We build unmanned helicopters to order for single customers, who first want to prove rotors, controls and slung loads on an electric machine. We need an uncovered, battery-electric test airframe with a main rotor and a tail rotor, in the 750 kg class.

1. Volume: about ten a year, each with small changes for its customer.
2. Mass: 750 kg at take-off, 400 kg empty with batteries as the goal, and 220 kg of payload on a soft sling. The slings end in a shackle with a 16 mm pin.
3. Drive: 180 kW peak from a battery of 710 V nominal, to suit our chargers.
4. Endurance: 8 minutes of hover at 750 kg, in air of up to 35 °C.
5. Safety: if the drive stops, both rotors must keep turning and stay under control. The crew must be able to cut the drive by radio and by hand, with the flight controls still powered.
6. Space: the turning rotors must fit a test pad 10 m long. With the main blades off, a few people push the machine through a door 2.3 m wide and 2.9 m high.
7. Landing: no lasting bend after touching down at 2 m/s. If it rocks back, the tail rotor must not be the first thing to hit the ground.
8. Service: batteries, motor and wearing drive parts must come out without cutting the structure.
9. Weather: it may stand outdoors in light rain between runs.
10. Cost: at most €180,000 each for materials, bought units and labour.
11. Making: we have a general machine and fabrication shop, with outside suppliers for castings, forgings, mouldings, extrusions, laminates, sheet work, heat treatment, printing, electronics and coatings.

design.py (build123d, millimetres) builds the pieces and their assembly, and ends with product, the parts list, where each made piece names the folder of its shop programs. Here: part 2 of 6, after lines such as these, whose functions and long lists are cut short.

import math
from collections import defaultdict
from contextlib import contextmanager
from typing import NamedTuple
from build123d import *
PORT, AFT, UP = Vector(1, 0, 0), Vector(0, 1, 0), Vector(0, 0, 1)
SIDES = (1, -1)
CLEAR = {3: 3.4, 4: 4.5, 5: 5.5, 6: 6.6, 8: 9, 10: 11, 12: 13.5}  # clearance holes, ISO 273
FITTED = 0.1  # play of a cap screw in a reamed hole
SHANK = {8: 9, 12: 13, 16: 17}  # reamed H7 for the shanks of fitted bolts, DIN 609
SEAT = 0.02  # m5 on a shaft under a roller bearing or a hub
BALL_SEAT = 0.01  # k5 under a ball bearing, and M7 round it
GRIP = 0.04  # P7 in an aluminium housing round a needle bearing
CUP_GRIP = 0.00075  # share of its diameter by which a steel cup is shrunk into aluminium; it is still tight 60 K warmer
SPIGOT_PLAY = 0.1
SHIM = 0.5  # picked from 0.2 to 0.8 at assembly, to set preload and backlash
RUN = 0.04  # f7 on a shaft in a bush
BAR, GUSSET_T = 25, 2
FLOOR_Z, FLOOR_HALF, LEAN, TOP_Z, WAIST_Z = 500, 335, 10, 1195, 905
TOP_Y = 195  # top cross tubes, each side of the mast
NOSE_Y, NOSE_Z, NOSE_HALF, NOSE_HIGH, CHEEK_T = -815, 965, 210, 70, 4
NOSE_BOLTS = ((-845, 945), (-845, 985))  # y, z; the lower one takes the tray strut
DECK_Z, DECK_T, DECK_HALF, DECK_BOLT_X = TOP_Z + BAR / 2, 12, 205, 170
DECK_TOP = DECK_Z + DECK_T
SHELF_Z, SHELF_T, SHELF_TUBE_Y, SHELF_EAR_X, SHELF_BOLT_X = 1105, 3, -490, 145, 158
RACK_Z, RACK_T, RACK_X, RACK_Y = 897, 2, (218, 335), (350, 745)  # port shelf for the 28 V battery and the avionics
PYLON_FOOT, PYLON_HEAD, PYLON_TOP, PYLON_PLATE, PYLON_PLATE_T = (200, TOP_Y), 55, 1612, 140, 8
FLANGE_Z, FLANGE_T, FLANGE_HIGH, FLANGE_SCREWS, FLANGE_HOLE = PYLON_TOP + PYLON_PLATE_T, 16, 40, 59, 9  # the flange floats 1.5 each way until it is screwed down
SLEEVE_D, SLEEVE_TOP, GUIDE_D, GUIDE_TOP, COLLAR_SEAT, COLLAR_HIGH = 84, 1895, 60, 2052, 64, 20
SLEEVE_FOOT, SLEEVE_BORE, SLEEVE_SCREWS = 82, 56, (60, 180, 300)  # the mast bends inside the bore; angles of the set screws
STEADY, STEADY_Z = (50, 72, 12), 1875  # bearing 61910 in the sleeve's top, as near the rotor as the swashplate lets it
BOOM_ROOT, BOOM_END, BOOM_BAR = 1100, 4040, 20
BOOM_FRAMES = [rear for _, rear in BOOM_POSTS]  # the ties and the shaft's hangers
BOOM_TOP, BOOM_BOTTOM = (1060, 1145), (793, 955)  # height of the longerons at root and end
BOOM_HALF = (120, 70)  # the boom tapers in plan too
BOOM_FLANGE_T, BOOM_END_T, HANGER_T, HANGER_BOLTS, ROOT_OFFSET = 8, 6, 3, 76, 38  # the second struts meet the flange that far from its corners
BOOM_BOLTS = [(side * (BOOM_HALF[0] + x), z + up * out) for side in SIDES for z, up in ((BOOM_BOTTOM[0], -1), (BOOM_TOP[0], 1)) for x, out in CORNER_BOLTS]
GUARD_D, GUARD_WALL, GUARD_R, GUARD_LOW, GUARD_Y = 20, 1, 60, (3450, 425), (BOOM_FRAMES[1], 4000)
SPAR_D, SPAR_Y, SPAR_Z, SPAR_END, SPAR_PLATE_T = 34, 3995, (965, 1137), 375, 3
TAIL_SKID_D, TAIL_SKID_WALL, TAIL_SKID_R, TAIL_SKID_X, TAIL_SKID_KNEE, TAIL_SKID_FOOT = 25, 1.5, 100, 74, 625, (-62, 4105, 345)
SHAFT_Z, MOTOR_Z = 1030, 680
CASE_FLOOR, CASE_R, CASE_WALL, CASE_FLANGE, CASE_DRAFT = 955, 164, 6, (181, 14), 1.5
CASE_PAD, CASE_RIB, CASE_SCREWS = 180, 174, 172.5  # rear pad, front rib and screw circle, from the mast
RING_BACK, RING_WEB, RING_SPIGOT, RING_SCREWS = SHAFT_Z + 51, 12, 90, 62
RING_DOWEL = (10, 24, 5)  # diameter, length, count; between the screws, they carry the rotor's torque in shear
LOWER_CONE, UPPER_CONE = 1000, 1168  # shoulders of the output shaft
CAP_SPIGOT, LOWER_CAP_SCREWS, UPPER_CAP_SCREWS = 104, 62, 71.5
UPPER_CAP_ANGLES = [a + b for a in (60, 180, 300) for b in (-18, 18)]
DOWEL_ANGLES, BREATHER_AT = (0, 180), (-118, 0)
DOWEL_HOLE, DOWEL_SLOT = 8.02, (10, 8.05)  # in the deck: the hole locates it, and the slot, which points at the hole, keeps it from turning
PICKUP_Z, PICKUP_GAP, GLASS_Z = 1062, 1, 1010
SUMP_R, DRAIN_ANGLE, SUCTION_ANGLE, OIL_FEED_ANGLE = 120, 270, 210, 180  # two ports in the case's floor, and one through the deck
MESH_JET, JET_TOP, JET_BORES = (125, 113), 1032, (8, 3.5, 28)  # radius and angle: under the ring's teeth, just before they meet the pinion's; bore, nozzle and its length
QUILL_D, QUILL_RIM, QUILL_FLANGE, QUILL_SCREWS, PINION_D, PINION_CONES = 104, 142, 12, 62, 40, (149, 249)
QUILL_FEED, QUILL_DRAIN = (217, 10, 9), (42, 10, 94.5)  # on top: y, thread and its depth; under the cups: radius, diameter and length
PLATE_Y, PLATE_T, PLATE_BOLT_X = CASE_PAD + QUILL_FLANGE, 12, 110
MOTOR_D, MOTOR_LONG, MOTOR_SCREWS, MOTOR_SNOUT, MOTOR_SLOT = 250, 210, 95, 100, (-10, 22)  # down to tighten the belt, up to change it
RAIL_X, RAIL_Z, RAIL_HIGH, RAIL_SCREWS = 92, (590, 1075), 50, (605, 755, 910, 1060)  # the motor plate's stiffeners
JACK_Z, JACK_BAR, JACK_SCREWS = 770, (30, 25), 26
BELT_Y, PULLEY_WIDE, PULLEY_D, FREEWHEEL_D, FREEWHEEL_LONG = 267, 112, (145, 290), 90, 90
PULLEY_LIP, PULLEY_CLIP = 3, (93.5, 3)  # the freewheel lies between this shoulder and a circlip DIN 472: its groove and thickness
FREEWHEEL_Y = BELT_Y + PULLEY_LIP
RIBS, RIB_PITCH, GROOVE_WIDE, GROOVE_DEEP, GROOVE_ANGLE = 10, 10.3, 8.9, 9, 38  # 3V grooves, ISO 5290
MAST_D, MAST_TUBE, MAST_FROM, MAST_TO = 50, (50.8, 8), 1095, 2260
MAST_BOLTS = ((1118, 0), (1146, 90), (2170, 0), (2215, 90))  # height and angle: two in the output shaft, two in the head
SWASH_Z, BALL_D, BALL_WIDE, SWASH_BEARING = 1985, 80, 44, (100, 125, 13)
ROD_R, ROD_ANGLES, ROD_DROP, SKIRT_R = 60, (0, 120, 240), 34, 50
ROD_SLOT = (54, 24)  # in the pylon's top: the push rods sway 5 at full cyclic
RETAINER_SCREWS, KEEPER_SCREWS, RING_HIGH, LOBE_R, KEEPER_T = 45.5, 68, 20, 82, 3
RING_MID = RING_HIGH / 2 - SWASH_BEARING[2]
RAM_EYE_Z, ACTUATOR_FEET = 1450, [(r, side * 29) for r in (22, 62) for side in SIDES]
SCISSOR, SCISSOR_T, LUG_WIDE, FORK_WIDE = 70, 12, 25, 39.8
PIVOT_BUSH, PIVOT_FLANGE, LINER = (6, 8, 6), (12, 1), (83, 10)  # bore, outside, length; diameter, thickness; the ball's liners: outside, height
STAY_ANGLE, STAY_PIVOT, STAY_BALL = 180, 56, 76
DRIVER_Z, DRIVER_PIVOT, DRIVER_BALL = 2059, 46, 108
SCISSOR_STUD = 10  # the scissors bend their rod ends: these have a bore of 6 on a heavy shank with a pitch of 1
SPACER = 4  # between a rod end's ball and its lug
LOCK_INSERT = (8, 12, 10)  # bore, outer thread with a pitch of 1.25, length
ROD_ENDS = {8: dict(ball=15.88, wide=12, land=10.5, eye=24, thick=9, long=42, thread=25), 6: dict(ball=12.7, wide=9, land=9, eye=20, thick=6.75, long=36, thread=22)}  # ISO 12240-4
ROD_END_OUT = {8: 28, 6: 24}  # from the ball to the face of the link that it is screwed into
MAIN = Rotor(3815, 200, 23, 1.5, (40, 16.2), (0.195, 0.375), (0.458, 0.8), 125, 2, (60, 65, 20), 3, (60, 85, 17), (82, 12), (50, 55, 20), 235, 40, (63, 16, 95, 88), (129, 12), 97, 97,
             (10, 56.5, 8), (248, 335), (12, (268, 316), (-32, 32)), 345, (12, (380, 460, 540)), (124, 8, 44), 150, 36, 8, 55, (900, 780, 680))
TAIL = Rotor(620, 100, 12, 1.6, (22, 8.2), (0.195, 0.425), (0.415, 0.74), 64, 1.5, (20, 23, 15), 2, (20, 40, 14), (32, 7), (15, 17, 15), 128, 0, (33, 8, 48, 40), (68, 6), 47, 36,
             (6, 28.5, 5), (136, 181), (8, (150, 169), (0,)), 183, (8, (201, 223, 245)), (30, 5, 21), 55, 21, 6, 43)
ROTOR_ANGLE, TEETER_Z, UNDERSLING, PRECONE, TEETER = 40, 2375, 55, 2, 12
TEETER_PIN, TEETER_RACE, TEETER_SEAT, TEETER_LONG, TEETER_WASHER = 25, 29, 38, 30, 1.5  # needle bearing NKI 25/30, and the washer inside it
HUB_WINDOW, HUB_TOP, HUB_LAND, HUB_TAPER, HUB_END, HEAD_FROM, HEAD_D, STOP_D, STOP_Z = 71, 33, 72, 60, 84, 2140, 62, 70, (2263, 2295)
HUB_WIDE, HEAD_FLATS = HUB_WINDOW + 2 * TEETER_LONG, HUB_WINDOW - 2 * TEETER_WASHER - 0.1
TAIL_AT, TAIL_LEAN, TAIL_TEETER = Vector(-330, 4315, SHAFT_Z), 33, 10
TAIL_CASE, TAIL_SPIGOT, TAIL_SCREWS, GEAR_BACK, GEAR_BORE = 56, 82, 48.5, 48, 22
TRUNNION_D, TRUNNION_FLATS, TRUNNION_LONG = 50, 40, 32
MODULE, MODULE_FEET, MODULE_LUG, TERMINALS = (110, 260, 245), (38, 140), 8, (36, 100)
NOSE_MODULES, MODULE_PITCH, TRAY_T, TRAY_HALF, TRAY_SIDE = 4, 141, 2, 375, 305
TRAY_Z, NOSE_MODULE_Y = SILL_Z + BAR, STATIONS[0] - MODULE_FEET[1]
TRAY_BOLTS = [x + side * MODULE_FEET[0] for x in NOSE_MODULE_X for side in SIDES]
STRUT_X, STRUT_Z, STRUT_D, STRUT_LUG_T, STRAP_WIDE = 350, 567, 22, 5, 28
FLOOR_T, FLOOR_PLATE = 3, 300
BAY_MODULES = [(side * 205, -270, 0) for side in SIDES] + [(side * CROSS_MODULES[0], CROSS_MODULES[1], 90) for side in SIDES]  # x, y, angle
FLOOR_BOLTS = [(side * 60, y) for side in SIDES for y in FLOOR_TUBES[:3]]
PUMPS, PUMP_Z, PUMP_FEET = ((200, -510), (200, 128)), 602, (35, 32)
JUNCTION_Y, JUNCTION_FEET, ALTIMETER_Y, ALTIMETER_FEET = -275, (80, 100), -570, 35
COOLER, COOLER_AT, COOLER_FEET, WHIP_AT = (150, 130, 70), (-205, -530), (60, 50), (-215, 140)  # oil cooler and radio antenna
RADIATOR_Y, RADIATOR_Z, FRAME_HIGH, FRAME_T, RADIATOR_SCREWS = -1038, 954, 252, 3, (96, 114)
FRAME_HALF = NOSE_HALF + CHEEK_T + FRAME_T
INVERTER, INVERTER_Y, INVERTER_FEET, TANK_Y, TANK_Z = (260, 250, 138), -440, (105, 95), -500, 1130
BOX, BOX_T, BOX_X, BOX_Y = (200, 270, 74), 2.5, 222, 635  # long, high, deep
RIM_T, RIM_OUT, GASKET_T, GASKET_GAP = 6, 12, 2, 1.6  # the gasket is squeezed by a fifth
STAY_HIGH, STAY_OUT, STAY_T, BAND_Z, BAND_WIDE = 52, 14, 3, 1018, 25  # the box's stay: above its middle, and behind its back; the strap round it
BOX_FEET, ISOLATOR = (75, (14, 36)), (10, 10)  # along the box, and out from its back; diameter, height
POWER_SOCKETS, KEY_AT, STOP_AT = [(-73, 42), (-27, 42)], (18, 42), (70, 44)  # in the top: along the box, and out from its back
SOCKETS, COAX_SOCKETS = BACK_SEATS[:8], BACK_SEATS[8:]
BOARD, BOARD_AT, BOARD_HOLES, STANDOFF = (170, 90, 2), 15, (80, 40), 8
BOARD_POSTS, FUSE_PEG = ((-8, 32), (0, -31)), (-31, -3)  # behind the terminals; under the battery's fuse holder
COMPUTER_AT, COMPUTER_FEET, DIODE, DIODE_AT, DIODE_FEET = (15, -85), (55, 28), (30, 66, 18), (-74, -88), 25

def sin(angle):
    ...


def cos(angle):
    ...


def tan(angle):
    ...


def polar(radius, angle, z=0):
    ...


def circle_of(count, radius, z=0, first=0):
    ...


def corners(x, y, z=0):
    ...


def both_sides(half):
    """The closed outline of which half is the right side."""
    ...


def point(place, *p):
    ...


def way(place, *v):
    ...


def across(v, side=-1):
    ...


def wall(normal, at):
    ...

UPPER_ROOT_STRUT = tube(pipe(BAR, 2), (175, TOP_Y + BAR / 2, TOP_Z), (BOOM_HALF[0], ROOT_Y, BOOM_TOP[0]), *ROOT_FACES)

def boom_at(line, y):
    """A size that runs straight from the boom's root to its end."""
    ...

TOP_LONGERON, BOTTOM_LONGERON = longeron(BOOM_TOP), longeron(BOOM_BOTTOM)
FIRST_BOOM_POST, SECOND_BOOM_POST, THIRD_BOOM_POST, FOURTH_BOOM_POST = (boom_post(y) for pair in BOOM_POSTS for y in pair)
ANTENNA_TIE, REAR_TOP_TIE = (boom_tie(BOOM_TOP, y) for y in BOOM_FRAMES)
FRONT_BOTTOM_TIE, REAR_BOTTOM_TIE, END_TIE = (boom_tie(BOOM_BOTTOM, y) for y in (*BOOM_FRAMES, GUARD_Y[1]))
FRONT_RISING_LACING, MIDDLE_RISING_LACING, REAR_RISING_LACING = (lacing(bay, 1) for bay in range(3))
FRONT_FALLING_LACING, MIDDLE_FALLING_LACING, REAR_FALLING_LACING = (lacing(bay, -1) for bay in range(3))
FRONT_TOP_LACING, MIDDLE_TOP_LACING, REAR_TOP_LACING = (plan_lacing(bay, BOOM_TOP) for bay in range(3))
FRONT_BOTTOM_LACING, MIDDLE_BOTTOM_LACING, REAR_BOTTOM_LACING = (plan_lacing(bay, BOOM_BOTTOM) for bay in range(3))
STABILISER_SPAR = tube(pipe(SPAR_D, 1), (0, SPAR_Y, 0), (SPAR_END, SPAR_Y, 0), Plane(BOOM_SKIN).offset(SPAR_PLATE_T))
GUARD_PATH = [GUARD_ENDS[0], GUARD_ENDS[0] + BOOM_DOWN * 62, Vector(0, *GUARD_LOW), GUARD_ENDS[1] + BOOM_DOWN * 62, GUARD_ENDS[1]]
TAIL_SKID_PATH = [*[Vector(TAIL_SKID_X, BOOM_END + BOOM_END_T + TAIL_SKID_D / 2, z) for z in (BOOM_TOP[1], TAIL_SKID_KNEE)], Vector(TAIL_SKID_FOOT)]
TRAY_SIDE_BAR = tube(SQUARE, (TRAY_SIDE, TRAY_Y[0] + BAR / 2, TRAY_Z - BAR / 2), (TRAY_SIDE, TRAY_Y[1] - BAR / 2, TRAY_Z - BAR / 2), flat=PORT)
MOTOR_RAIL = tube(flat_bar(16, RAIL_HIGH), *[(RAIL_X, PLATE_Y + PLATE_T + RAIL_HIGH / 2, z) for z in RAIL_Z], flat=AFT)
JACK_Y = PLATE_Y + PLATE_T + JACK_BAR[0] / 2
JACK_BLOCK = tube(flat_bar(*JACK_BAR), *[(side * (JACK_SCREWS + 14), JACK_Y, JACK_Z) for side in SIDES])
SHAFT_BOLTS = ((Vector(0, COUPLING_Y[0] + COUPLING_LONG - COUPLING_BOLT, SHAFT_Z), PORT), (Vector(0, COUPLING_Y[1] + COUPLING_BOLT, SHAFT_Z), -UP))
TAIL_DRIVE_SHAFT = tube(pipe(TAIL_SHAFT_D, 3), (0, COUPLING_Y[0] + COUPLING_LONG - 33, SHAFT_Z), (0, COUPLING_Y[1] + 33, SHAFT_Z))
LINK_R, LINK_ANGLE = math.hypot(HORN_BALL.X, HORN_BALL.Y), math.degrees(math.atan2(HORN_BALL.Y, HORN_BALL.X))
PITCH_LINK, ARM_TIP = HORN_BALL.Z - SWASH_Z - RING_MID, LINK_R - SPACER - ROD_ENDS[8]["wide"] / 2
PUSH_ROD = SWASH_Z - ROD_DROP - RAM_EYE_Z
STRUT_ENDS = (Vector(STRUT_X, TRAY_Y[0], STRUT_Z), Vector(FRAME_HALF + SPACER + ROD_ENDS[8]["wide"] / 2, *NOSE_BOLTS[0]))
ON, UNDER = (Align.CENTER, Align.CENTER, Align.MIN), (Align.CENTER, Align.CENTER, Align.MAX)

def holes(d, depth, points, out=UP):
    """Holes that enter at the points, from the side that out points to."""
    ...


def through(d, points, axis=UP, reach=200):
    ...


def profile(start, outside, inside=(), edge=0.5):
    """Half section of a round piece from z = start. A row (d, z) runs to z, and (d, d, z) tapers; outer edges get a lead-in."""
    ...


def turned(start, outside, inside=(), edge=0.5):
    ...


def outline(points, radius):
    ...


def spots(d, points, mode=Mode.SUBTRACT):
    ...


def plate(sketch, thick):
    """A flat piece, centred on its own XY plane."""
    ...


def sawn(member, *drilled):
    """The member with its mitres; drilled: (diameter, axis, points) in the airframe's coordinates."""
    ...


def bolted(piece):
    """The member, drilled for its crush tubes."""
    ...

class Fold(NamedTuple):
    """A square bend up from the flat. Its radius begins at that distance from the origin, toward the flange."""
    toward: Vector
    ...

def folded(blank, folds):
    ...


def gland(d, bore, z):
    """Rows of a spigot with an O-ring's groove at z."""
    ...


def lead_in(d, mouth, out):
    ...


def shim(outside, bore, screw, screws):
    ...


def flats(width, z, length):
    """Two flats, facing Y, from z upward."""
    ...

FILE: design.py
def make_pylon_top():
    """Faced and tapped after welding, with the pylon standing on its base: the sleeve then stands parallel to the mast."""
    with BuildPart() as top:
        with BuildSketch() as shape:
            RectangleRounded(PYLON_PLATE + 6, PYLON_PLATE + 6, 10)
            spots(MAST_D + 12, [(0, 0)])
            for a in ROD_ANGLES:
                with Locations(polar(ROD_R + 15, a)):
                    SlotOverall(*ROD_SLOT, rotation=a, mode=Mode.SUBTRACT)
        extrude(shape.sketch, PYLON_PLATE_T / 2, both=True)
        through(6, circle_of(6, FLANGE_SCREWS, first=30))
    return top.part


def make_mast_flange():
    """Its wide holes let the sleeve centre itself on the mast's bearing before the screws are tightened."""
    with BuildPart() as flange:
        with BuildSketch():
            RectangleRounded(PYLON_PLATE, PYLON_PLATE, 10)
            for a in ROD_ANGLES:
                with Locations(polar(ROD_R + 15, a)):
                    SlotOverall(*ROD_SLOT, rotation=a, mode=Mode.SUBTRACT)
        extrude(amount=FLANGE_T)
        Cylinder(47, FLANGE_HIGH, align=ON)
        through(SLEEVE_FOOT, [(0, 0, 0)])
        through(FLANGE_HOLE, circle_of(6, FLANGE_SCREWS, first=30))
        for a in SLEEVE_SCREWS:
            holes(6, 10, [polar(48, a, FLANGE_HIGH - 12)], polar(1, a))
    return flange.part


def make_mast_sleeve():
    """The bearing's outer ring slides in its G7 seat, as the sleeve grows with heat and the mast with lift."""
    _, seat, wide = STEADY
    return turned(FLANGE_Z + 0.5, [(SLEEVE_FOOT + 0.08, FLANGE_Z + FLANGE_HIGH), (SLEEVE_D, SLEEVE_TOP), (COLLAR_SEAT + 0.05, SLEEVE_TOP + COLLAR_HIGH), (GUIDE_D - 0.08, GUIDE_TOP)],
                  [(seat + 0.6, STEADY_Z - 8), (seat + 0.6, seat + 0.02, STEADY_Z - 4), (seat + 0.02, STEADY_Z + wide + 1), (SLEEVE_BORE, GUIDE_TOP)])


# ---- Tail boom

def make_boom_flange():
    """A pad at each corner, slender bars between them, and a lobe for the shaft's first hanger."""
    half, top, bottom, bar = BOOM_HALF[0], BOOM_TOP[0], BOOM_BOTTOM[0], 7
    pad, brace = [(-58, bar), (-22, 29), (0, 29), (29, 0), (29, -22), (bar, -58)], [(-56, -bar), (-bar, -56)]
    side = lambda corner: [(half + x, bottom - z) for x, z in corner] + [(half + x, top + z) for x, z in corner[::-1]]
    with BuildSketch() as flange:
        add(outline(both_sides(side(pad)), 8))
        add(outline(both_sides([*side(brace), (56, top - bar), (HANGER_BOLTS / 2 + 10, SHAFT_Z - 10), (14, SHAFT_Z - 30)]), 5), mode=Mode.SUBTRACT)
        spots(8.4, BOOM_BOLTS)
        spots(42, [(0, SHAFT_Z)])
        spots(CLEAR[8], [(side * HANGER_BOLTS / 2, SHAFT_Z) for side in SIDES])
    return plate(flange.sketch, BOOM_FLANGE_T)


def make_boom_end_plate():
    with BuildSketch() as end:
        add(outline(both_sides([(BOOM_HALF[1] + 16, BOOM_BOTTOM[1] - 16), (BOOM_HALF[1] + 16, BOOM_TOP[1] + 16)]), 8))
        add(outline(both_sides([(20, SHAFT_Z + 52), (56, BOOM_TOP[1] - 22), (56, BOOM_TOP[1] - 10)]), 5), mode=Mode.SUBTRACT)
        add(outline(both_sides([(50, BOOM_BOTTOM[1] - 2), (26, SHAFT_Z - 52)]), 4), mode=Mode.SUBTRACT)
        with Locations(*[(side * 62, SHAFT_Z + 14) for side in SIDES]):
            SlotOverall(110, 20, rotation=90, mode=Mode.SUBTRACT)
        spots(68, [(0, SHAFT_Z)])
        spots(8.4, [p + AFT * SHAFT_Z for p in circle_of(4, TAIL_SCREWS, first=45)])
    return plate(end.sketch, BOOM_END_T)


def hanger_plate(y):
    """Between the posts of a frame, flush with their fronts."""
    with BuildSketch() as hanger:
        Rectangle(2 * boom_at(BOOM_HALF, y - BOOM_BAR / 2 + HANGER_T) - BOOM_BAR - 0.05, 64)
        spots(42, [(0, 0)])
        spots(CLEAR[8], [(side * HANGER_BOLTS / 2, 0) for side in SIDES])
        spots(22, [(side * 66, 0) for side in SIDES])
    return plate(hanger.sketch, HANGER_T)


def make_front_hanger_plate():
    return hanger_plate(BOOM_FRAMES[0])


def make_rear_hanger_plate():
    return hanger_plate(BOOM_FRAMES[1])


def make_top_longeron():
    return sawn(TOP_LONGERON)


def make_bottom_longeron():
    return sawn(BOTTOM_LONGERON)


def make_first_boom_post():
    return sawn(FIRST_BOOM_POST)


def make_second_boom_post():
    return sawn(SECOND_BOOM_POST)


def make_third_boom_post():
    return sawn(THIRD_BOOM_POST)


def make_fourth_boom_post():
    return sawn(FOURTH_BOOM_POST)


def make_rear_top_tie():
    return sawn(REAR_TOP_TIE)


def make_front_bottom_tie():
    return sawn(FRONT_BOTTOM_TIE)


def make_rear_bottom_tie():
    return sawn(REAR_BOTTOM_TIE)


def make_end_tie():
    return sawn(END_TIE)


def make_antenna_tie():
    return bolted("Antenna tie")


def make_front_rising_lacing():
    return sawn(FRONT_RISING_LACING)


def make_middle_rising_lacing():
    return sawn(MIDDLE_RISING_LACING)


def make_rear_rising_lacing():
    return sawn(REAR_RISING_LACING)


def make_front_falling_lacing():
    return sawn(FRONT_FALLING_LACING)


def make_middle_falling_lacing():
    return sawn(MIDDLE_FALLING_LACING)


def make_rear_falling_lacing():
    return sawn(REAR_FALLING_LACING)


def make_front_top_lacing():
    return sawn(FRONT_TOP_LACING)


def make_middle_top_lacing():
    return sawn(MIDDLE_TOP_LACING)


def make_rear_top_lacing():
    return sawn(REAR_TOP_LACING)


def make_front_bottom_lacing():
    return sawn(FRONT_BOTTOM_LACING)


def make_middle_bottom_lacing():
    return sawn(MIDDLE_BOTTOM_LACING)


def make_rear_bottom_lacing():
    return sawn(REAR_BOTTOM_LACING)


def make_boom_gusset():
    return plate(outline(both_sides([(70, -6), (70, 10), (12, 44)]), 3), 1)


def make_spar_plate():
    """x runs aft from the spars."""
    front, rear = -45, BOOM_END - 6 - SPAR_Y
    with BuildSketch() as side:
        add(outline([(front, SPAR_Z[0] - 24), (rear, SPAR_Z[0] - 24), (rear, SPAR_Z[1] + 24), (front, SPAR_Z[1] + 24)], 6))
        spots(12, [(0, z) for z in SPAR_Z])  # vents
        with Locations(((front + rear) / 2, sum(SPAR_Z) / 2)):
            RectangleRounded(48, 104, 16, mode=Mode.SUBTRACT)
    return plate(side.sketch, SPAR_PLATE_T)


def make_stabiliser_spar():
    return sawn(STABILISER_SPAR)


PLUG_HOLLOW = (SPAR_D - 8, 16)  # bore, and its floor


def make_spar_plug():
    return turned(-20, [(SPAR_D - 2.3, 0), (SPAR_D, 18), (SPAR_D, SPAR_D - 12, 30)], [PLUG_HOLLOW, (0, 30)])


def bent_tube(path, radius, d, thick):
    with BuildPart() as piece:
        with BuildLine() as line:
            FilletPolyline(*path, radius=radius)
        with BuildSketch(Plane(path[0], z_dir=path[1] - path[0])):
            Circle(d / 2)
            Circle(d / 2 - thick, mode=Mode.SUBTRACT)
        sweep(path=line.wire())
    return piece.part


def make_tail_guard():
    return bent_tube(GUARD_PATH, GUARD_R, GUARD_D, GUARD_WALL)


def make_tail_skid():
    """Rocked back on the heels of the skids, it meets the ground a degree before the tail rotor would."""
    return bent_tube(TAIL_SKID_PATH, TAIL_SKID_R, TAIL_SKID_D, TAIL_SKID_WALL)


def make_skid_shoe():
    return turned(-25, [(TAIL_SKID_D - 2 * TAIL_SKID_WALL - 0.3, 0), (30, 18), (30, 16, 30)])


def make_tube_plug():  # keeps the rain out of the tail skid
    return turned(-12, [(TAIL_SKID_D - 2 * TAIL_SKID_WALL + 0.1, 0), (TAIL_SKID_D, 3)], [(18, 0), (0, 3)])


# ---- Nose tray, floor and sheet work

def make_tray_front_bar():
    return bolted("Tray front bar")


def make_tray_rear_bar():
    return bolted("Tray rear bar")


def make_tray_side_bar():
    return sawn(TRAY_SIDE_BAR)


def make_tray_plate():
    with BuildSketch() as tray:
        RectangleRounded(2 * TRAY_SIDE, 2 * MODULE_FEET[1] + 20, 5)
        spots(CLEAR[6], [(x, side * MODULE_FEET[1]) for x in TRAY_BOLTS for side in SIDES])
        with GridLocations(MODULE_PITCH / 2, 62, 2 * NOSE_MODULES, 4):
            Circle(26, mode=Mode.SUBTRACT)
    return plate(tray.sketch, TRAY_T)


def make_strut_lug():
    with BuildSketch() as lug:
        foot = TRAY_Z - STRUT_Z
        Circle(12)
        add(outline(both_sides([(12, foot), (12, 0)]), 0))
        spots(8.4, [(0, 0)])
    return plate(lug.sketch, STRUT_LUG_T)


def link_tube(length, d, size):
    """The body of a link whose rod ends lie that far apart, tapped at both ends."""
    end, nose, deep = length - ROD_END_OUT[size], min(d, 1.75 * size), 2.5 * size
    start = ROD_END_OUT[size]
    outside = [(nose, d, start + 25), (d, end - 25), (d, nose, end)] if d > nose else [(d, end)]
    inside = [(size, start + deep), (0, end - deep), (size, end)] if end - start > 3 * deep else [(size, end)]
    return turned(start, outside, inside)


def make_tray_strut():
    return link_tube((STRUT_ENDS[1] - STRUT_ENDS[0]).length, STRUT_D, 8)


def make_rod_end_spacer():
    """Its tip is no wider than the ball's land, so the eye swivels 18 degrees; at 45 HRC it bears the screw's 25 kN."""
    return turned(0, [(16, 1), (16, ROD_ENDS[8]["land"], SPACER)], [(8.2, SPACER)], 0)


def make_small_spacer():
    return turned(0, [(12, 1), (12, ROD_ENDS[6]["land"], SPACER)], [(6.2, SPACER)], 0)


def module_feet(x, y, angle):
    return [point(Pos(x, y) * Rot(0, 0, angle), p) for p in corners(*MODULE_FEET)]


def make_floor_plate():
    front, rear = NOSE_Y - 11, PLATE_Y + 30
    with BuildSketch() as floor:
        add(outline(both_sides([(200, front), (200, front + 40), (FLOOR_PLATE + 6, front + 40), (FLOOR_PLATE + 6, rear), (148, rear), (148, PLATE_Y - 6)]), 8))
        spots(CLEAR[6], FLOOR_BOLTS + [p for place in BAY_MODULES for p in module_feet(*place)])
        spots(CLEAR[6], [Vector(at) + p for at in PUMPS for p in corners(*PUMP_FEET)] + [AFT * JUNCTION_Y + p for p in corners(*JUNCTION_FEET)])
        spots(CLEAR[5], [(side * ALTIMETER_FEET, ALTIMETER_Y) for side in SIDES])
        spots(CLEAR[6], [Vector(COOLER_AT) + p for p in corners(*COOLER_FEET)])
        spots(12.2, [WHIP_AT])
        with Locations((0, 50), (0, JUNCTION_Y)):
            RectangleRounded(130, 170, 25, mode=Mode.SUBTRACT)
        with Locations(*[(side * 205, y) for side in SIDES for y in (-270, 15)]):
            RectangleRounded(90, 130, 25, mode=Mode.SUBTRACT)
        with Locations(*[(x, y) for x, y, angle in BAY_MODULES if angle]):
            RectangleRounded(230, 100, 25, mode=Mode.SUBTRACT)
    return plate(floor.sketch, FLOOR_T)


FRAME_FOLDS = [Fold(PORT * side, FRAME_HALF - 4 - FRAME_T, 4, FRAME_T) for side in SIDES]


def radiator_frame_blank():
    """Seen from behind; the cheeks fold aft to the nose beam."""
    half, flat, apex = FRAME_HIGH / 2, FRAME_FOLDS[0].flat, NOSE_Z - RADIATOR_Z
    tip = NOSE_BOLTS[0][0] - RADIATOR_Y
    with BuildSketch() as blank:
        add(outline(both_sides([(flat(55), -half), (flat(tip + 16), apex - 36), (flat(tip + 16), apex + 36), (flat(55), half)]), 8))
        add(outline(both_sides([(140, 23 - half), (186, 68 - half), (186, half - 68), (140, half - 23)]), 8), mode=Mode.SUBTRACT)
        spots(CLEAR[6], corners(*RADIATOR_SCREWS))
        spots(10, [(24 * k, side * RADIATOR_SCREWS[1]) for k in range(-8, 9) for side in SIDES if abs(24 * k) != RADIATOR_SCREWS[0]])
        spots(14, corners(172, 95) + corners(191, 76))
        spots(8, [(side * 196, 22 * k) for k in range(-2, 3) for side in SIDES])
        for side in SIDES:
            add(outline([(side * flat(52), 46 - half), (side * flat(tip - 34), apex), (side * flat(52), half - 42)], 8), mode=Mode.SUBTRACT)
            spots(CLEAR[8], [(side * flat(y - RADIATOR_Y), z - RADIATOR_Z) for y, z in NOSE_BOLTS])
            with Locations(*[(side * flat(31), 44 * k) for k in range(-2, 3)]):
                SlotOverall(30, 18, rotation=90, mode=Mode.SUBTRACT)
            for low, high in ((24 - half, apex - 20), (half - 22, apex + 20)):
                spots(13, [(side * flat(58 + (tip - 62) * t), low + (high - low) * t) for t in (0.05, 0.23, 0.41, 0.59, 0.77)])
    return blank.sketch


def make_radiator_frame():
    return folded(radiator_frame_blank(), FRAME_FOLDS)


SHELF_FOLDS = [Fold(AFT, -TOP_Y - BAR / 2 - INVERTER_Y - 4 - SHELF_T, 4, SHELF_T)]


def inverter_shelf_blank():
    ear = SHELF_FOLDS[0].flat(TOP_Z - SHELF_Z)
    with BuildSketch() as blank:
        add(outline(both_sides([(172, -115), (172, 125), (SHELF_EAR_X + 16, 160), (SHELF_EAR_X + 16, ear + 11), (SHELF_EAR_X - 16, ear + 11), (SHELF_EAR_X - 16, 125)]), 6))
        spots(CLEAR[6], corners(*INVERTER_FEET) + [(side * x, y) for side in SIDES for x, y in ((SHELF_EAR_X, ear), (SHELF_BOLT_X, SHELF_TUBE_Y - INVERTER_Y))])
    return blank.sketch


def make_inverter_shelf():
    return folded(inverter_shelf_blank(), SHELF_FOLDS)

BOX_FOLDS = [Fold(AFT * side, BOX[1] / 2 - 2 * BOX_T, BOX_T, BOX_T) for side in SIDES]
DIODE_SCREWS = [Vector(DIODE_AT) + AFT * side * DIODE_FEET for side in SIDES]
BOX_BOLTS = [(side * BOX_FEET[0], deep) for side in SIDES for deep in BOX_FEET[1]]
RIM_SCREWS = [(x, y) for x, y in [(a * (BOX[0] + RIM_OUT) / 2, b * (BOX[1] + RIM_OUT) / 6) for a in (-1, 0, 1) for b in (-3, -1, 1, 3)] if x or abs(y) > BOX[1] / 2]


def avionics_box_blank():
    """x runs along the box and y up; the signal sockets stand in the back, and power sockets, master switch and stop button in the top. Sides and rim are welded on all round."""
    end = BOX_FOLDS[0]
    with BuildSketch() as blank:
        Rectangle(BOX[0] - 2 * BOX_T, 2 * end.flat(BOX[2]))
        spots(4.2, [p + AFT * BOARD_AT for p in corners(*BOARD_HOLES)])
        spots(CLEAR[4], [Vector(COMPUTER_AT) + p for p in corners(*COMPUTER_FEET)] + DIODE_SCREWS)
        spots(CLEAR[5], [(x, -end.flat(deep)) for x, deep in BOX_BOLTS])
        spots(16.2, SOCKETS)
        spots(12.2, COAX_SOCKETS)
        for d, seats in ((20.2, POWER_SOCKETS), (22.4, (KEY_AT, STOP_AT))):
            spots(d, [(x, end.flat(deep)) for x, deep in seats])
    return blank.sketch


def make_avionics_box():
    return folded(avionics_box_blank(), BOX_FOLDS)


def avionics_side(ear):
    """x runs out from the box's back, and y up."""
    with BuildSketch() as side:
        Rectangle(BOX[2], BOX[1], align=(Align.MIN, Align.CENTER))
        fillet(side.vertices().group_by(Axis.X)[0], 2 * BOX_T)
        if ear:
            add(outline([(x, STAY_HIGH + y) for x, y in ((12, -30), (12, 30), (-STAY_OUT - 10, 10), (-STAY_OUT - 10, -10))], 6))
            spots(CLEAR[6], [(-STAY_OUT, STAY_HIGH)])
    return plate(side.sketch, BOX_T)


def make_avionics_front():
    return avionics_side(ear=False)


def make_avionics_rear():
    return avionics_side(ear=True)


def box_lid(thick, screw, window):
    with BuildSketch() as lid:
        RectangleRounded(BOX[0] + 2 * RIM_OUT, BOX[1] + 2 * RIM_OUT, RIM_OUT / 2)
        spots(screw, RIM_SCREWS)
        if window:
            RectangleRounded(BOX[0] - 2 * BOX_T, BOX[1] - 2 * BOX_T, 1, mode=Mode.SUBTRACT)
    return plate(lid.sketch, thick)


def make_avionics_rim():
    """Its screws stand outside the sealed room."""
    return box_lid(RIM_T, 4, window=True)


def make_avionics_gasket():
    return box_lid(GASKET_T, CLEAR[4], window=True)


def make_avionics_cover():
    return box_lid(BOX_T, CLEAR[4], window=False)


STAY_Y, STAY_Z = BOX_Y + (BOX[0] + STAY_T) / 2, RACK_Z + RACK_T + BOX[1] / 2 + STAY_HIGH


def make_stay_lug():
    """Holds the top of the avionics box to the upper root strut, so that it can't rock on the rack."""
    along, end = way(UPPER_ROOT_STRUT.place, PORT), BOX_X - 3
    strut = UPPER_ROOT_STRUT.place.position + along * ((STAY_Y - UPPER_ROOT_STRUT.place.position.Y) / along.Y)
    with BuildSketch() as lug:
        add(outline([(strut.X + 3, strut.Z - 16), (end, STAY_Z - 11), (end, STAY_Z + 11), (strut.X + 3, strut.Z + 16)], 2))
        spots(BAR + 0.9, [(strut.X, strut.Z)])
        spots(8, [(BOX_X - STAY_OUT, STAY_Z)])
    return plate(lug.sketch, STAY_T)


def make_power_board():
    with BuildPart() as board:
        with BuildSketch():
            Rectangle(*BOARD[:2])
            spots(3.2, corners(*BOARD_HOLES))
            spots(2.4, [FUSE_PEG])
        extrude(amount=BOARD[2])
    return board.part


# ---- Main gearbox and belt drive

TAPER = {"30208": (40, 80, 19.75, 18, 16), "33208": (40, 80, 32, 32, 25), "30210": (50, 90, 21.75, 20, 17), "30214": (70, 125, 26.25, 24, 21)}  # ISO 355: bore, outside, width, cone, cup
CASE_HOLES = circle_of(12, CASE_SCREWS, first=15)
DOWEL_HOLE_AT, DOWEL_SLOT_AT = (polar(CASE_SCREWS, a) for a in DOWEL_ANGLES)
QUILL_HOLES = circle_of(6, QUILL_SCREWS)
CAP_FACE, CAP_GLAND, QUILL_GLAND = CASE_FLOOR - SHIM - 10, CASE_FLOOR + 10, CASE_PAD - 8
SUMP_PORTS, OIL_FEED = [polar(SUMP_R, a, CASE_FLOOR) for a in (DRAIN_ANGLE, SUCTION_ANGLE)], polar(UPPER_CAP_SCREWS, OIL_FEED_ANGLE)
OIL_WAY, OIL_JET = (6, OIL_FEED + UP * (DECK_Z - SHIM), 14), 2  # in the upper cap: diameter, mouth and depth; the hole across it, and the one into the quill
JET_PORT = polar(*MESH_JET, CASE_FLOOR)


def cup_seat(code):
    return round(TAPER[code][1] * (1 - CUP_GRIP), 2)


def drafted(r, z):
    return r - (DECK_Z - z) * tan(CASE_DRAFT)


def case_outside(stock=0):
    """The cup with its rear pad and front rib, drafted from the top face; stock: left on the faces that are milled."""
    top, low, flange = DECK_Z + stock, CASE_FLOOR - stock, DECK_Z - CASE_FLANGE[1]
    with BuildPart() as case:
        half = profile(low, [(2 * drafted(CASE_R, low), 2 * drafted(CASE_R, flange), flange), (2 * drafted(CASE_FLANGE[0], flange), 2 * drafted(CASE_FLANGE[0], top), top)], edge=0)
        revolve(half.face().fillet_2d(4, [v for v in half.vertices() if abs(v.Z - flange) < 0.01 and v.X < CASE_R]), Axis.Z)
        for face, half, side in ((CASE_PAD, 76, 1), (CASE_RIB, 24, -1)):
            for z in (low, top if side > 0 else flange):
                with BuildSketch(Plane.XY.offset(z)):
                    with Locations((0, side * 100)):
                        Rectangle(2 * drafted(half, z), face - 100 + (stock and 1.4 + (z - low) * tan(1)), align=(Align.CENTER, Align.MIN if side > 0 else Align.MAX))
            loft()
        fillet([e for e in case.edges() if e.bounding_box().size.Z > 200 and 50 < abs(e.center().Y) < CASE_R], 3)
    return case.part


def case_hollow(top=DECK_Z):
    """The oil room, over the floor and its boss for the lower cap."""
    floor, inner = CASE_FLOOR + 9, CASE_R - CASE_WALL
    half = profile(floor, [(2 * drafted(inner, floor), 2 * drafted(inner, top), top)], [(160, 150, CASE_FLOOR + 22), (0, top)], 0)
    with BuildPart() as hollow:
        revolve(half.face().fillet_2d(4, [v for v in half.vertices() if v.Z < floor + 0.01]), Axis.Z)
    return hollow.part


def make_gearbox_case():
    with BuildPart() as case:
        add(case_outside())
        add(case_hollow(), mode=Mode.SUBTRACT)
        split(bisect_by=wall(AFT, CASE_PAD), keep=Keep.BOTTOM)
        holes(CAP_SPIGOT, 30, [(0, 0, CASE_FLOOR)], -UP)
        lead_in(CAP_SPIGOT, (0, 0, CASE_FLOOR), -UP)
        holes(8, 16.5, circle_of(6, LOWER_CAP_SCREWS, CASE_FLOOR), -UP)
        holes(16, 12, [*SUMP_PORTS, JET_PORT], -UP)
        holes(QUILL_D, 45, [(0, CASE_PAD, SHAFT_Z)], AFT)
        lead_in(QUILL_D, (0, CASE_PAD, SHAFT_Z), AFT)
        holes(8, 19, [(p.X, CASE_PAD, SHAFT_Z + p.Y) for p in QUILL_HOLES], AFT)
        holes(8, 20, [p + UP * DECK_Z for p in CASE_HOLES])
        holes(8, 10, [polar(CASE_SCREWS, a, DECK_Z) for a in DOWEL_ANGLES])
        holes(12, 28, [(0, -CASE_RIB, PICKUP_Z)], -AFT)
        holes(16, 28, [(0, -CASE_RIB, GLASS_Z)], -AFT)
    return case.part


def make_deck():
    """Lid of the gearbox, above the oil and bedded in flange sealant; it carries the lift to the truss, and the three actuators."""
    with BuildPart() as deck:
        with BuildSketch() as shape:
            add(outline(both_sides([(DECK_HALF, -TOP_Y - BAR / 2), (DECK_HALF, -170), (CASE_FLANGE[0] + 1, -70), (CASE_FLANGE[0] + 1, 70), (DECK_HALF, 170), (DECK_HALF, TOP_Y + BAR / 2)]), 10))
            spots(36, corners(154, 146))
            spots(CAP_SPIGOT, [(0, 0)])
            with Locations(DOWEL_SLOT_AT):
                SlotOverall(*DOWEL_SLOT, rotation=DOWEL_ANGLES[1], mode=Mode.SUBTRACT)
        extrude(shape.sketch, DECK_T / 2, both=True)
        through(10.5, corners(DECK_BOLT_X, TOP_Y))
        through(CLEAR[8], CASE_HOLES + [polar(UPPER_CAP_SCREWS, a) for a in UPPER_CAP_ANGLES])
        through(DOWEL_HOLE, [DOWEL_HOLE_AT])
        through(6, [point(Rot(0, 0, a), ROD_R + r, side) for a in ROD_ANGLES for r, side in ACTUATOR_FEET])
        through(16, [BREATHER_AT, OIL_FEED])
    return deck.part


def make_lower_cap():
    cup, spigot = LOWER_CONE - TAPER["30210"][2], CAP_SPIGOT - SPIGOT_PLAY
    with BuildPart() as cap:
        revolve(profile(CAP_FACE, [(142, CASE_FLOOR - SHIM), *gland(spigot, CAP_SPIGOT, CAP_GLAND), (spigot, cup + 18)], [(16, CASE_FLOOR + 4), (79, cup), (cup_seat("30210"), cup + 18)], 0.3), Axis.Z)
        through(CLEAR[8], circle_of(6, LOWER_CAP_SCREWS, CASE_FLOOR))
    return cap.part


def make_upper_cap():
    """The cooled oil comes in from above; one jet feeds the bearing, the other wets the case's wall."""
    cup, (d, mouth, deep) = UPPER_CONE + TAPER["30214"][2], OIL_WAY
    with BuildPart() as cap:
        revolve(profile(cup - 22, [(162, DECK_Z - SHIM), (CAP_SPIGOT - SPIGOT_PLAY, DECK_TOP)], [(cup_seat("30214"), cup), (110, cup + 4), (90, DECK_TOP)]), Axis.Z)
        holes(8, 20, [polar(UPPER_CAP_SCREWS, a, DECK_Z - SHIM) for a in UPPER_CAP_ANGLES])
        holes(d, deep, [mouth])
        with Locations(mouth - UP * deep):
            Cone(0, d / 2, 0.3 * d, align=UNDER, mode=Mode.SUBTRACT)
        through(OIL_JET, [OIL_FEED + UP * (cup + 2)], OIL_FEED.normalized(), 20)
    return cap.part


def make_lower_shim():
    return shim(142, CAP_SPIGOT, 8, circle_of(6, LOWER_CAP_SCREWS))


def make_upper_shim():
    return shim(162, CAP_SPIGOT, 8, [polar(UPPER_CAP_SCREWS, a) for a in UPPER_CAP_ANGLES] + [OIL_FEED])


def make_pinion_shim():
    return shim(QUILL_RIM, QUILL_D, 8, QUILL_HOLES)


def mast_holes(bolts):
    for z, angle in bolts:
        through(SHANK[12], [(0, 0, z)], polar(1, angle))


SHAFT_HOLLOW = (34, MAST_FROM - 12)  # bore from below, and its end
RING_DOWELS = circle_of(RING_DOWEL[2], RING_SCREWS, first=18)


def make_output_shaft():
    top = DECK_TOP + 3
    with BuildPart() as shaft:
        revolve(profile(LOWER_CONE - 21, [(50 + SEAT, LOWER_CONE), (62, RING_BACK - RING_WEB), (RING_SPIGOT - 0.02, RING_BACK), (148, RING_BACK + 14), (82, UPPER_CONE), (70 + SEAT, top)],
                        [SHAFT_HOLLOW, (0, MAST_FROM), (MAST_D, top)]), Axis.Z)
        holes(CLEAR[10], 14, circle_of(10, RING_SCREWS, RING_BACK + 14))
        holes(RING_DOWEL[0] - BALL_SEAT, 14, [p + UP * (RING_BACK + 14) for p in RING_DOWELS])
        mast_holes(MAST_BOLTS[:2])
    return shaft.part


def make_mast():
    with BuildPart() as mast:
        revolve(profile(MAST_FROM, [(MAST_D - 0.03, MAST_TO)], [(MAST_TUBE[0] - 2 * MAST_TUBE[1], MAST_TO)], 0), Axis.Z)
        mast_holes(MAST_BOLTS)
        through(6 + FITTED, [(0, 0, DRIVER_Z + COLLAR_HIGH / 2)], polar(1, LINK_ANGLE - ROTOR_ANGLE))
    return mast.part


QUILL_FRONT = PINION_CONES[0] + 6
QUILL_INLET, QUILL_OUTLET = Vector(0, -QUILL_D / 2, QUILL_FEED[0]), Vector(0, QUILL_DRAIN[0], QUILL_FRONT)


def make_pinion_quill():
    """z runs aft from the mast and y down. Oil comes in between the bearings, which pump it outward; the rear one's share returns under the cups."""
    end, spigot, (_, d, long) = BELT_Y - 7, QUILL_D - SPIGOT_PLAY, QUILL_DRAIN
    with BuildPart() as quill:
        revolve(profile(QUILL_FRONT, [*gland(spigot, QUILL_D, QUILL_GLAND), (spigot, CASE_PAD + SHIM), (QUILL_RIM, PLATE_Y), (spigot, end)],
                        [(cup_seat("33208"), PINION_CONES[0] + TAPER["33208"][2]), (70, PINION_CONES[1] - TAPER["30208"][2]), (cup_seat("30208"), end)], 0.3), Axis.Z)
        through(CLEAR[8], [p + UP * CASE_PAD for p in QUILL_HOLES])
        holes(*QUILL_FEED[1:], [QUILL_INLET], -AFT)
        holes(OIL_JET, 20, [QUILL_INLET], -AFT)
        holes(d, long, [QUILL_OUTLET], -UP)
        with Locations(QUILL_OUTLET + UP * long):
            Cone(d / 2, 0, 0.3 * d, align=ON, mode=Mode.SUBTRACT)
    return quill.part


JET_BARB, JET_FLATS, JET_THREAD = 30, (19, 2, 10), 9  # below the case's floor; the flats: width, from, to


def make_mesh_jet():
    """Screwed up through the case's floor; it throws half of the cooled oil at the teeth, whatever the level in the sump."""
    top, (wide, start, end), (bore, jet, long) = JET_TOP - CASE_FLOOR, JET_FLATS, JET_BORES
    with BuildPart() as nozzle:
        revolve(profile(-JET_BARB, [(13, -end), (22, 0), (13.5, 2.5), (16, JET_THREAD + 2), (12, top)], [(bore, top - long), (bore, jet, top - long + 0.3 * (bore - jet)), (jet, top)], 0.3), Axis.Z)
        flats(wide, -end, end - start)
    return nozzle.part


PRELOAD_RING = PINION_CONES[1] - TAPER["30208"][3] - SHIM


def make_cone_spacer():
    """The shim ring behind it, picked from 0.3 to 1.2, sets the preload of the pinion's bearings."""
    return turned(PINION_CONES[0] + TAPER["33208"][3], [(47, PRELOAD_RING)], [(PINION_D + 0.2, PRELOAD_RING)])


def make_seal_sleeve():
    return turned(PINION_CONES[1], [(50, FREEWHEEL_Y)], [(PINION_D + 0.05, FREEWHEEL_Y)])


def make_motor_plate():
    """The motor slides in its slots."""
    low, high = MOTOR_SLOT
    with BuildSketch() as shape:
        add(outline(both_sides([(135, FLOOR_Z - 14), (135, FLOOR_Z + 30), (RAIL_X + 12, MOTOR_Z - 110), (RAIL_X + 12, RAIL_Z[1] + 10), (50, SHAFT_Z + 74)]), 14))
        spots(QUILL_D + 0.6, [(0, SHAFT_Z)])
        spots(CLEAR[8], [p + AFT * SHAFT_Z for p in QUILL_HOLES] + [(side * PLATE_BOLT_X, FLOOR_Z) for side in SIDES])
        spots(8, [(side * RAIL_X, z) for side in SIDES for z in RAIL_SCREWS])
        spots(10, [(side * JACK_SCREWS, JACK_Z) for side in SIDES])
        for d, points in ((MOTOR_SNOUT + 1, [Vector()]), (CLEAR[10], circle_of(4, MOTOR_SCREWS, first=45))):
            with Locations(*[p + AFT * (MOTOR_Z + (low + high) / 2) for p in points]):
                SlotOverall(d + high - low, d, rotation=90, mode=Mode.SUBTRACT)
        with Locations((0, JACK_Z + 100)):
            SlotOverall(150, 84, rotation=90, mode=Mode.SUBTRACT)
        with Locations((0, FLOOR_Z + 55)):
            SlotOverall(150, 56, mode=Mode.SUBTRACT)
    return plate(shape.sketch, PLATE_T)


def make_motor_rail():
    """Two of them keep the plate flat against the belt's pull."""
    return sawn(MOTOR_RAIL, (CLEAR[8], AFT, [(RAIL_X, 0, z) for z in RAIL_SCREWS]))


def make_jack_block():
    """Its screw pushes the motor down by the snout, and so tightens the belt."""
    return sawn(JACK_BLOCK, (CLEAR[10], AFT, [(side * JACK_SCREWS, 0, JACK_Z) for side in SIDES]), (12, UP, [(0, JACK_Y, 0)]))


RIB_PLACES = [PULLEY_WIDE / 2 + (k - (RIBS - 1) / 2) * RIB_PITCH for k in range(RIBS)]


def grooves(d):
    floor, root = GROOVE_WIDE / 2 - GROOVE_DEEP * tan(GROOVE_ANGLE / 2), d - 2 * GROOVE_DEEP
    return [row for z in RIB_PLACES for row in ((d, z - GROOVE_WIDE / 2), (d, root, z - floor), (root, z + floor), (root, d, z + GROOVE_WIDE / 2))] + [(d, PULLEY_WIDE)]


class Pulley(NamedTuple):
    d: float
    bore: float
    steps: list  # of the bore, from the front
    hub: float  # radius
    web: float
    windows: tuple  # count, diameter

    @property
    def rim(self):
        return self.d / 2 - GROOVE_DEEP - 6

    @property
    def recess(self):
        return (PULLEY_WIDE - self.web) / 2


FREEWHEEL_SEAT, FREEWHEEL_END = FREEWHEEL_D - 0.09, PULLEY_LIP + FREEWHEEL_LONG  # shrunk on; it is still tight 80 K warmer
MOTOR_PULLEY = Pulley(PULLEY_D[0], PINION_D, [], 32, 20, (6, 18))
ROTOR_PULLEY = Pulley(PULLEY_D[1], FREEWHEEL_SEAT, [(FREEWHEEL_D - 10, PULLEY_LIP)], 56, 12, (8, 48))


def pulley(size):
    with BuildPart() as piece:
        revolve(profile(0, grooves(size.d), [*size.steps, (size.bore, PULLEY_WIDE)], 0.3), Axis.Z)
        Box(round(size.bore) / 2 + 3.3, 12, PULLEY_WIDE, align=(Align.MIN, Align.CENTER, Align.MIN), mode=Mode.SUBTRACT)  # keyway, DIN 6885
        for z in (0, PULLEY_WIDE - size.recess):
            revolve(profile(z, [(2 * size.rim, z + size.recess)], [(2 * size.hub, z + size.recess)], 0), Axis.Z, mode=Mode.SUBTRACT)
        through(size.windows[1], circle_of(size.windows[0], (size.hub + size.rim) / 2))
    return piece.part


def make_motor_pulley():
    return pulley(MOTOR_PULLEY)


def make_rotor_pulley():
    groove, clip = PULLEY_CLIP
    with BuildPart() as piece:
        add(pulley(ROTOR_PULLEY))
        holes(groove, clip + 0.15, [UP * FREEWHEEL_END], -UP)
    return piece.part


def make_pulley_washer():
    return turned(0, [(56, 6)], [(13, 6)])


def make_tail_drive_shaft():
    return sawn(TAIL_DRIVE_SHAFT, *[(8 + FITTED, axis, [at]) for at, axis in SHAFT_BOLTS])


# ---- Swashplate

def make_swash_ball():
    with BuildPart() as ball:
        Sphere(BALL_D / 2 - 0.05)
        revolve(profile(-BALL_WIDE / 2, [(BALL_D + 2, BALL_WIDE / 2)], [(GUIDE_D, BALL_WIDE / 2)]), Axis.Z, mode=Mode.INTERSECT)
    return ball.part


def make_ball_liner():
    """Two of them are the ball's seat; they are renewed when it has play."""
    d, high = LINER
    with BuildPart() as liner:
        Cylinder(d / 2 + 0.04, high, align=ON)
        Sphere(BALL_D / 2, mode=Mode.SUBTRACT)
    return liner.part


def make_fixed_ring():
    bore, _, wide = SWASH_BEARING
    low = -ROD_DROP - 11
    with BuildPart() as ring:
        revolve(profile(low, [(2 * SKIRT_R + 3, -wide - 4), (bore + 8, -wide), (bore + BALL_SEAT, 0)], [(82, 76, -ROD_DROP + 8), (76, -LINER[1] - 5), (79, -LINER[1]), (LINER[0], 0)], 0.3), Axis.Z)
        for a in (*ROD_ANGLES, STAY_ANGLE):
            with Locations(Rot(0, 0, a) * Pos(SKIRT_R + 10, 0, low)):
                Box(20, 40, -low - wide - 4, align=ON, mode=Mode.SUBTRACT)
            holes(SCISSOR_STUD if a == STAY_ANGLE else LOCK_INSERT[1], 14, [polar(SKIRT_R, a, -ROD_DROP)], polar(1, a))
        holes(4, 10, circle_of(6, RETAINER_SCREWS, first=30))
    return ring.part


def make_ball_retainer():
    with BuildPart() as retainer:
        revolve(profile(0, [(SWASH_BEARING[0] + 8, 12)], [(LINER[0], LINER[1]), (79, 12)], 0.3), Axis.Z)
        through(CLEAR[4], circle_of(6, RETAINER_SCREWS, first=30))
    return retainer.part


def make_turning_ring():
    """The arms for the pitch links lie along X, the lobe for the scissor toward -Y."""
    _, outside, wide = SWASH_BEARING
    with BuildPart() as ring:
        with BuildSketch(Plane.XY.offset(-wide)) as shape:
            Circle(KEEPER_SCREWS + 6)
            add(outline(both_sides([(50, -34), (ARM_TIP, -11), (ARM_TIP, 11), (50, 34)]), 0))
            Rectangle(20, 2 * LOBE_R)
            fillet([v for v in shape.vertices() if abs(math.hypot(v.X, v.Y) - KEEPER_SCREWS - 6) < 0.01], 7)
        extrude(amount=RING_HIGH)
        holes(outside, wide, [(0, 0, -wide)], -UP)
        through(outside - 8, [(0, 0, 0)])
        holes(4, 10, circle_of(6, KEEPER_SCREWS, -wide), -UP)
        for side in SIDES:
            holes(LOCK_INSERT[1], LOCK_INSERT[2] + 3, [(side * ARM_TIP, 0, RING_MID)], PORT * side)
        holes(SCISSOR_STUD, 11.5, [(0, -LOBE_R, RING_MID)], -AFT)
    return ring.part


def make_bearing_keeper():
    with BuildSketch() as keeper:
        Circle(KEEPER_SCREWS + 6)
        spots(SWASH_BEARING[1] - 8, [(0, 0)])
        spots(CLEAR[4], circle_of(6, KEEPER_SCREWS))
    return plate(keeper.sketch, KEEPER_T)


def scissor_collar(bore, outside, pivot):
    with BuildPart() as collar:
        with BuildSketch() as shape:
            Circle(outside / 2)
            Rectangle(pivot + 8, LUG_WIDE, align=(Align.MIN, Align.CENTER))
            fillet([v for v in shape.vertices() if v.X < pivot], 3.5)
            spots(bore, [(0, 0)])
        extrude(amount=COLLAR_HIGH)
        through(PIVOT_BUSH[1], [(pivot, 0, COLLAR_HIGH / 2)], AFT)
    return collar.part


def make_stay_collar():
    with BuildPart() as collar:
        add(scissor_collar(COLLAR_SEAT, 86, STAY_PIVOT))
        holes(6, 14, [(-44, 0, COLLAR_HIGH / 2)], -PORT)
    return collar.part


def make_driver_collar():
    with BuildPart() as collar:
        add(scissor_collar(MAST_D, 68, DRIVER_PIVOT))
        through(6 + FITTED, [(0, 0, COLLAR_HIGH / 2)], AFT)
    return collar.part


FORK_GAP = LUG_WIDE / 2 + PIVOT_FLANGE[1] + 0.05  # half of it


def make_scissor_link():
    """The wide fork straddles a collar's lug or the narrow end of its twin; the narrow fork takes a rod end. Every eye is bushed."""
    half, gap, end = LUG_WIDE / 2, 6.1, SCISSOR + 8
    side = [(56, gap), (end, gap), (end, half), (43, half), (30, FORK_WIDE / 2), (-8, FORK_WIDE / 2), (-8, FORK_GAP), (30, FORK_GAP)]
    with BuildPart() as link:
        with BuildSketch(Plane.XY.offset(-SCISSOR_T / 2)) as shape:
            add(outline(side + [(x, -y) for x, y in side[::-1]], 0))
            fillet([v for v in shape.vertices() if 0 < v.X < end], 3.5)
        extrude(amount=SCISSOR_T)
        through(PIVOT_BUSH[1], [(0, 0, 0), (SCISSOR, 0, 0)], AFT)
    return link.part


def make_push_rod():
    return link_tube(PUSH_ROD, 16, 8)


LINK_FLATS = (14, PITCH_LINK / 2, 16)  # for a spanner: width, middle, length


def make_pitch_link():
    """Tapped M8 above and M8 x 1 below: a turn in place moves it 0.25, which tracks the blade by a tenth of a degree."""
    wide, middle, long = LINK_FLATS
    with BuildPart() as rod:
        add(link_tube(PITCH_LINK, 16, 8))
        flats(wide, middle - long / 2, long)
    return rod.part


# ---- Rotor heads and blades

def make_mast_head():
    """A circlip DIN 471 keeps the stop ring against the shoulder."""
    top = TEETER_Z + 25
    with BuildPart() as head:
        revolve(profile(HEAD_FROM, [(HEAD_D, STOP_Z[0] - 2.15), (59, STOP_Z[0]), (HEAD_D, STOP_Z[1]), (76, top)], [(MAST_D, MAST_TO), (40, TEETER_Z - 32), (0, top)]), Axis.Z)
        flats(HEAD_FLATS, STOP_Z[1], top - STOP_Z[1])
        through(TEETER_PIN, [(0, 0, TEETER_Z)], AFT)
        mast_holes(MAST_BOLTS[2:])
    return head.part


def make_teeter_stop():
    return turned(STOP_Z[0], [(STOP_D, STOP_Z[1])], [(HEAD_D - 0.08, STOP_Z[1])])


TEETER_STACK, TEETER_CAP, TEETER_PAD = HEAD_FLATS + 2 * (TEETER_WASHER + TEETER_LONG), (44, 8), 0.5  # what the pin clamps; its head and cap shield the needles
SAFETY_BOLT, TEETER_FLATS = -TEETER_STACK - TEETER_CAP[1] - 25.5, (36, 2)  # the flats: width, and where they begin


def make_teeter_pin():
    """Clamps the bearings' inner rings to the mast head; a bolt through its tail keeps the nut on."""
    (head, high), shank = TEETER_CAP, -TEETER_STACK - 1.5
    with BuildPart() as pin:
        revolve(profile(SAFETY_BOLT - 7, [(13, SAFETY_BOLT + 5), (16, shank - 4), (13, shank), (TEETER_PIN - 0.02, 0), (TEETER_RACE, TEETER_PAD), (head, high)]), Axis.Z)
        flats(*TEETER_FLATS, high)
        through(CLEAR[5], [(0, 0, SAFETY_BOLT)], PORT)
    return pin.part


def make_teeter_cap():
    outside, high = TEETER_CAP
    return turned(0, [(TEETER_RACE, TEETER_PAD), (outside, high)], [(TEETER_PIN + 0.1, 3), (16.5, high)], 0.3)


def make_teeter_washer():
    return make_sleeve(TEETER_PIN + 0.1, TEETER_CAP[0], TEETER_WASHER)


def hub_point(along, up):
    """A point of the main hub, along a spindle's axis and above it."""
    return Vector(along * cos(PRECONE) - up * sin(PRECONE), 0, along * sin(PRECONE) + up * cos(PRECONE) - UNDERSLING)


HUB_BOSS = MAIN.socket[3] / 2
HUB_LOW = -hub_point(HUB_LAND, -HUB_BOSS).Z
HUB_PLAN = both_sides([(HUB_TAPER, -HUB_WIDE / 2), (MAIN.hub + 2, -HUB_END / 2), (MAIN.hub + 2, HUB_END / 2), (HUB_TAPER, HUB_WIDE / 2)])


def hub_window():
    """Its ends meet the stop ring at full teeter."""
    with BuildSketch() as window:
        RectangleRounded(2 * round(STOP_D / 2 / cos(TEETER) + HUB_LOW * tan(TEETER), 1), HUB_WINDOW, 10.5)
    return window.sketch


def make_main_hub():
    """The origin is the teeter pin."""
    start, size, bolt, _ = MAIN.socket
    side = [hub_point(*p) for p in ((HUB_LAND, -HUB_BOSS), (MAIN.hub, -HUB_BOSS), (MAIN.hub, HUB_BOSS), (HUB_LAND, HUB_BOSS))]
    with BuildPart() as hub:
        with BuildSketch(Plane.XZ) as shape:
            add(outline(both_sides([*[(p.X, p.Z) for p in side], (26, HUB_TOP)]), 0))
            fillet([v for v in shape.vertices() if abs(v.X) < HUB_LAND and v.Y > -UNDERSLING], 11)
            fillet([v for v in shape.vertices() if abs(v.X) > bolt], 3)
        extrude(amount=HUB_WIDE / 2, both=True)
        extrude(outline(HUB_PLAN, 0), 2 * HUB_LOW, both=True, mode=Mode.INTERSECT)
        extrude(hub_window(), HUB_LOW + 1, both=True, mode=Mode.SUBTRACT)
        through(TEETER_SEAT - GRIP, [(0, 0, 0)], AFT)
        for hand in SIDES:
            span, rise = (across(hub_point(*p) - hub_point(0, 0), hand) for p in ((1, 0), (0, 1)))
            holes(MAIN.bush[0], MAIN.hub - start + 1, [across(hub_point(MAIN.hub, 0), hand)], span)
            lead_in(MAIN.bush[0], across(hub_point(MAIN.hub, 0), hand), span)
            through(SHANK[size], [across(hub_point(bolt, 0), hand)], rise)
    return hub.part


def make_tail_hub():
    window, wide, (_, size, bolt, thick) = TRUNNION_FLATS + 2.1, TRUNNION_FLATS + 19.6, TAIL.socket
    with BuildPart() as hub:
        with BuildSketch():
            add(outline(both_sides([(18, -wide / 2), (TAIL.hub, -20), (TAIL.hub, 20), (18, wide / 2)]), 4))
            RectangleRounded(2 * round(TRUNNION_D / 2 * cos(TAIL_TEETER) + TRUNNION_LONG / 2 * sin(TAIL_TEETER), 1), window, 8, mode=Mode.SUBTRACT)
        extrude(amount=thick / 2, both=True)
        through(12, [(0, 0, 0)], AFT)
        through(TAIL.bush[0], [(0, 0, 0)], PORT)
        through(SHANK[size], [(side * bolt, 0, 0) for side in SIDES])
    return hub.part


def spindle(rotor):
    """Its ground shank stands in the hub's socket, which takes the bending; a fitted bolt across the neutral axis takes the pull and the twist."""
    (start, size, bolt, _), shoulder = rotor.socket, rotor.seat + rotor.thrust[2]
    with BuildPart() as piece:
        revolve(profile(start, [(rotor.bush[0] - RUN, rotor.seat + rotor.thrust[2] / 2), (rotor.bush[0], shoulder), (rotor.collar[0], shoulder + rotor.collar[1]), (rotor.outer_bush[0] - RUN, rotor.reach)],
                        [(rotor.bore, rotor.reach)], 0.7), Axis.Z)
        through(SHANK[size], [(0, 0, bolt)], AFT)
    return piece.part


def grip_screws(rotor, z):
    count, radius, _ = rotor.screws
    return circle_of(count, radius, z, 180 / count)


def horn(rotor):
    """Closes the grip, bears the blade's pull on the thrust bearing, and reaches out to the pitch link."""
    low, top, radius, tip = rotor.hub + rotor.washer, rotor.seat + rotor.recess, rotor.flange[0] / 2, rotor.post / 2
    with BuildPart() as piece:
        with BuildSketch(Plane.XY.offset(low)):
            Circle(radius)
            spots(2 * tip, [(rotor.arm, 0)], Mode.ADD)
            lean = math.degrees(math.acos((radius - tip) / rotor.arm))
            add(outline([tuple(p)[:2] for p in (polar(radius, -lean), PORT * rotor.arm + polar(tip, -lean), PORT * rotor.arm + polar(tip, lean), polar(radius, lean))], 0))
        extrude(amount=top - low)
        holes(rotor.barrel, rotor.recess, [(0, 0, top)])
        through(rotor.bush[1], [(0, 0, low)])
        through(rotor.screws[2], grip_screws(rotor, low))
        through(rotor.link + (0.2 if rotor is MAIN else 0), [(rotor.arm, 0, low)])
    return piece.part


def horn_post(rotor):
    """Stands on the horn's tip, under the ball of the link."""
    size, land = rotor.link, ROD_ENDS[rotor.link]["land"]
    start, end = rotor.pickup + ROD_ENDS[size]["wide"] / 2, rotor.hub + rotor.washer
    return turned(start, [(land, 1.75 * size, start + 6), (1.75 * size, rotor.post, end - 4), (rotor.post, end)], [(size + 0.2, end)], 0)


def tang_holes(rotor):
    """Along the span, and across it."""
    _, along, over = rotor.tang_bolts
    return [(s, x) for s in along for x in over]
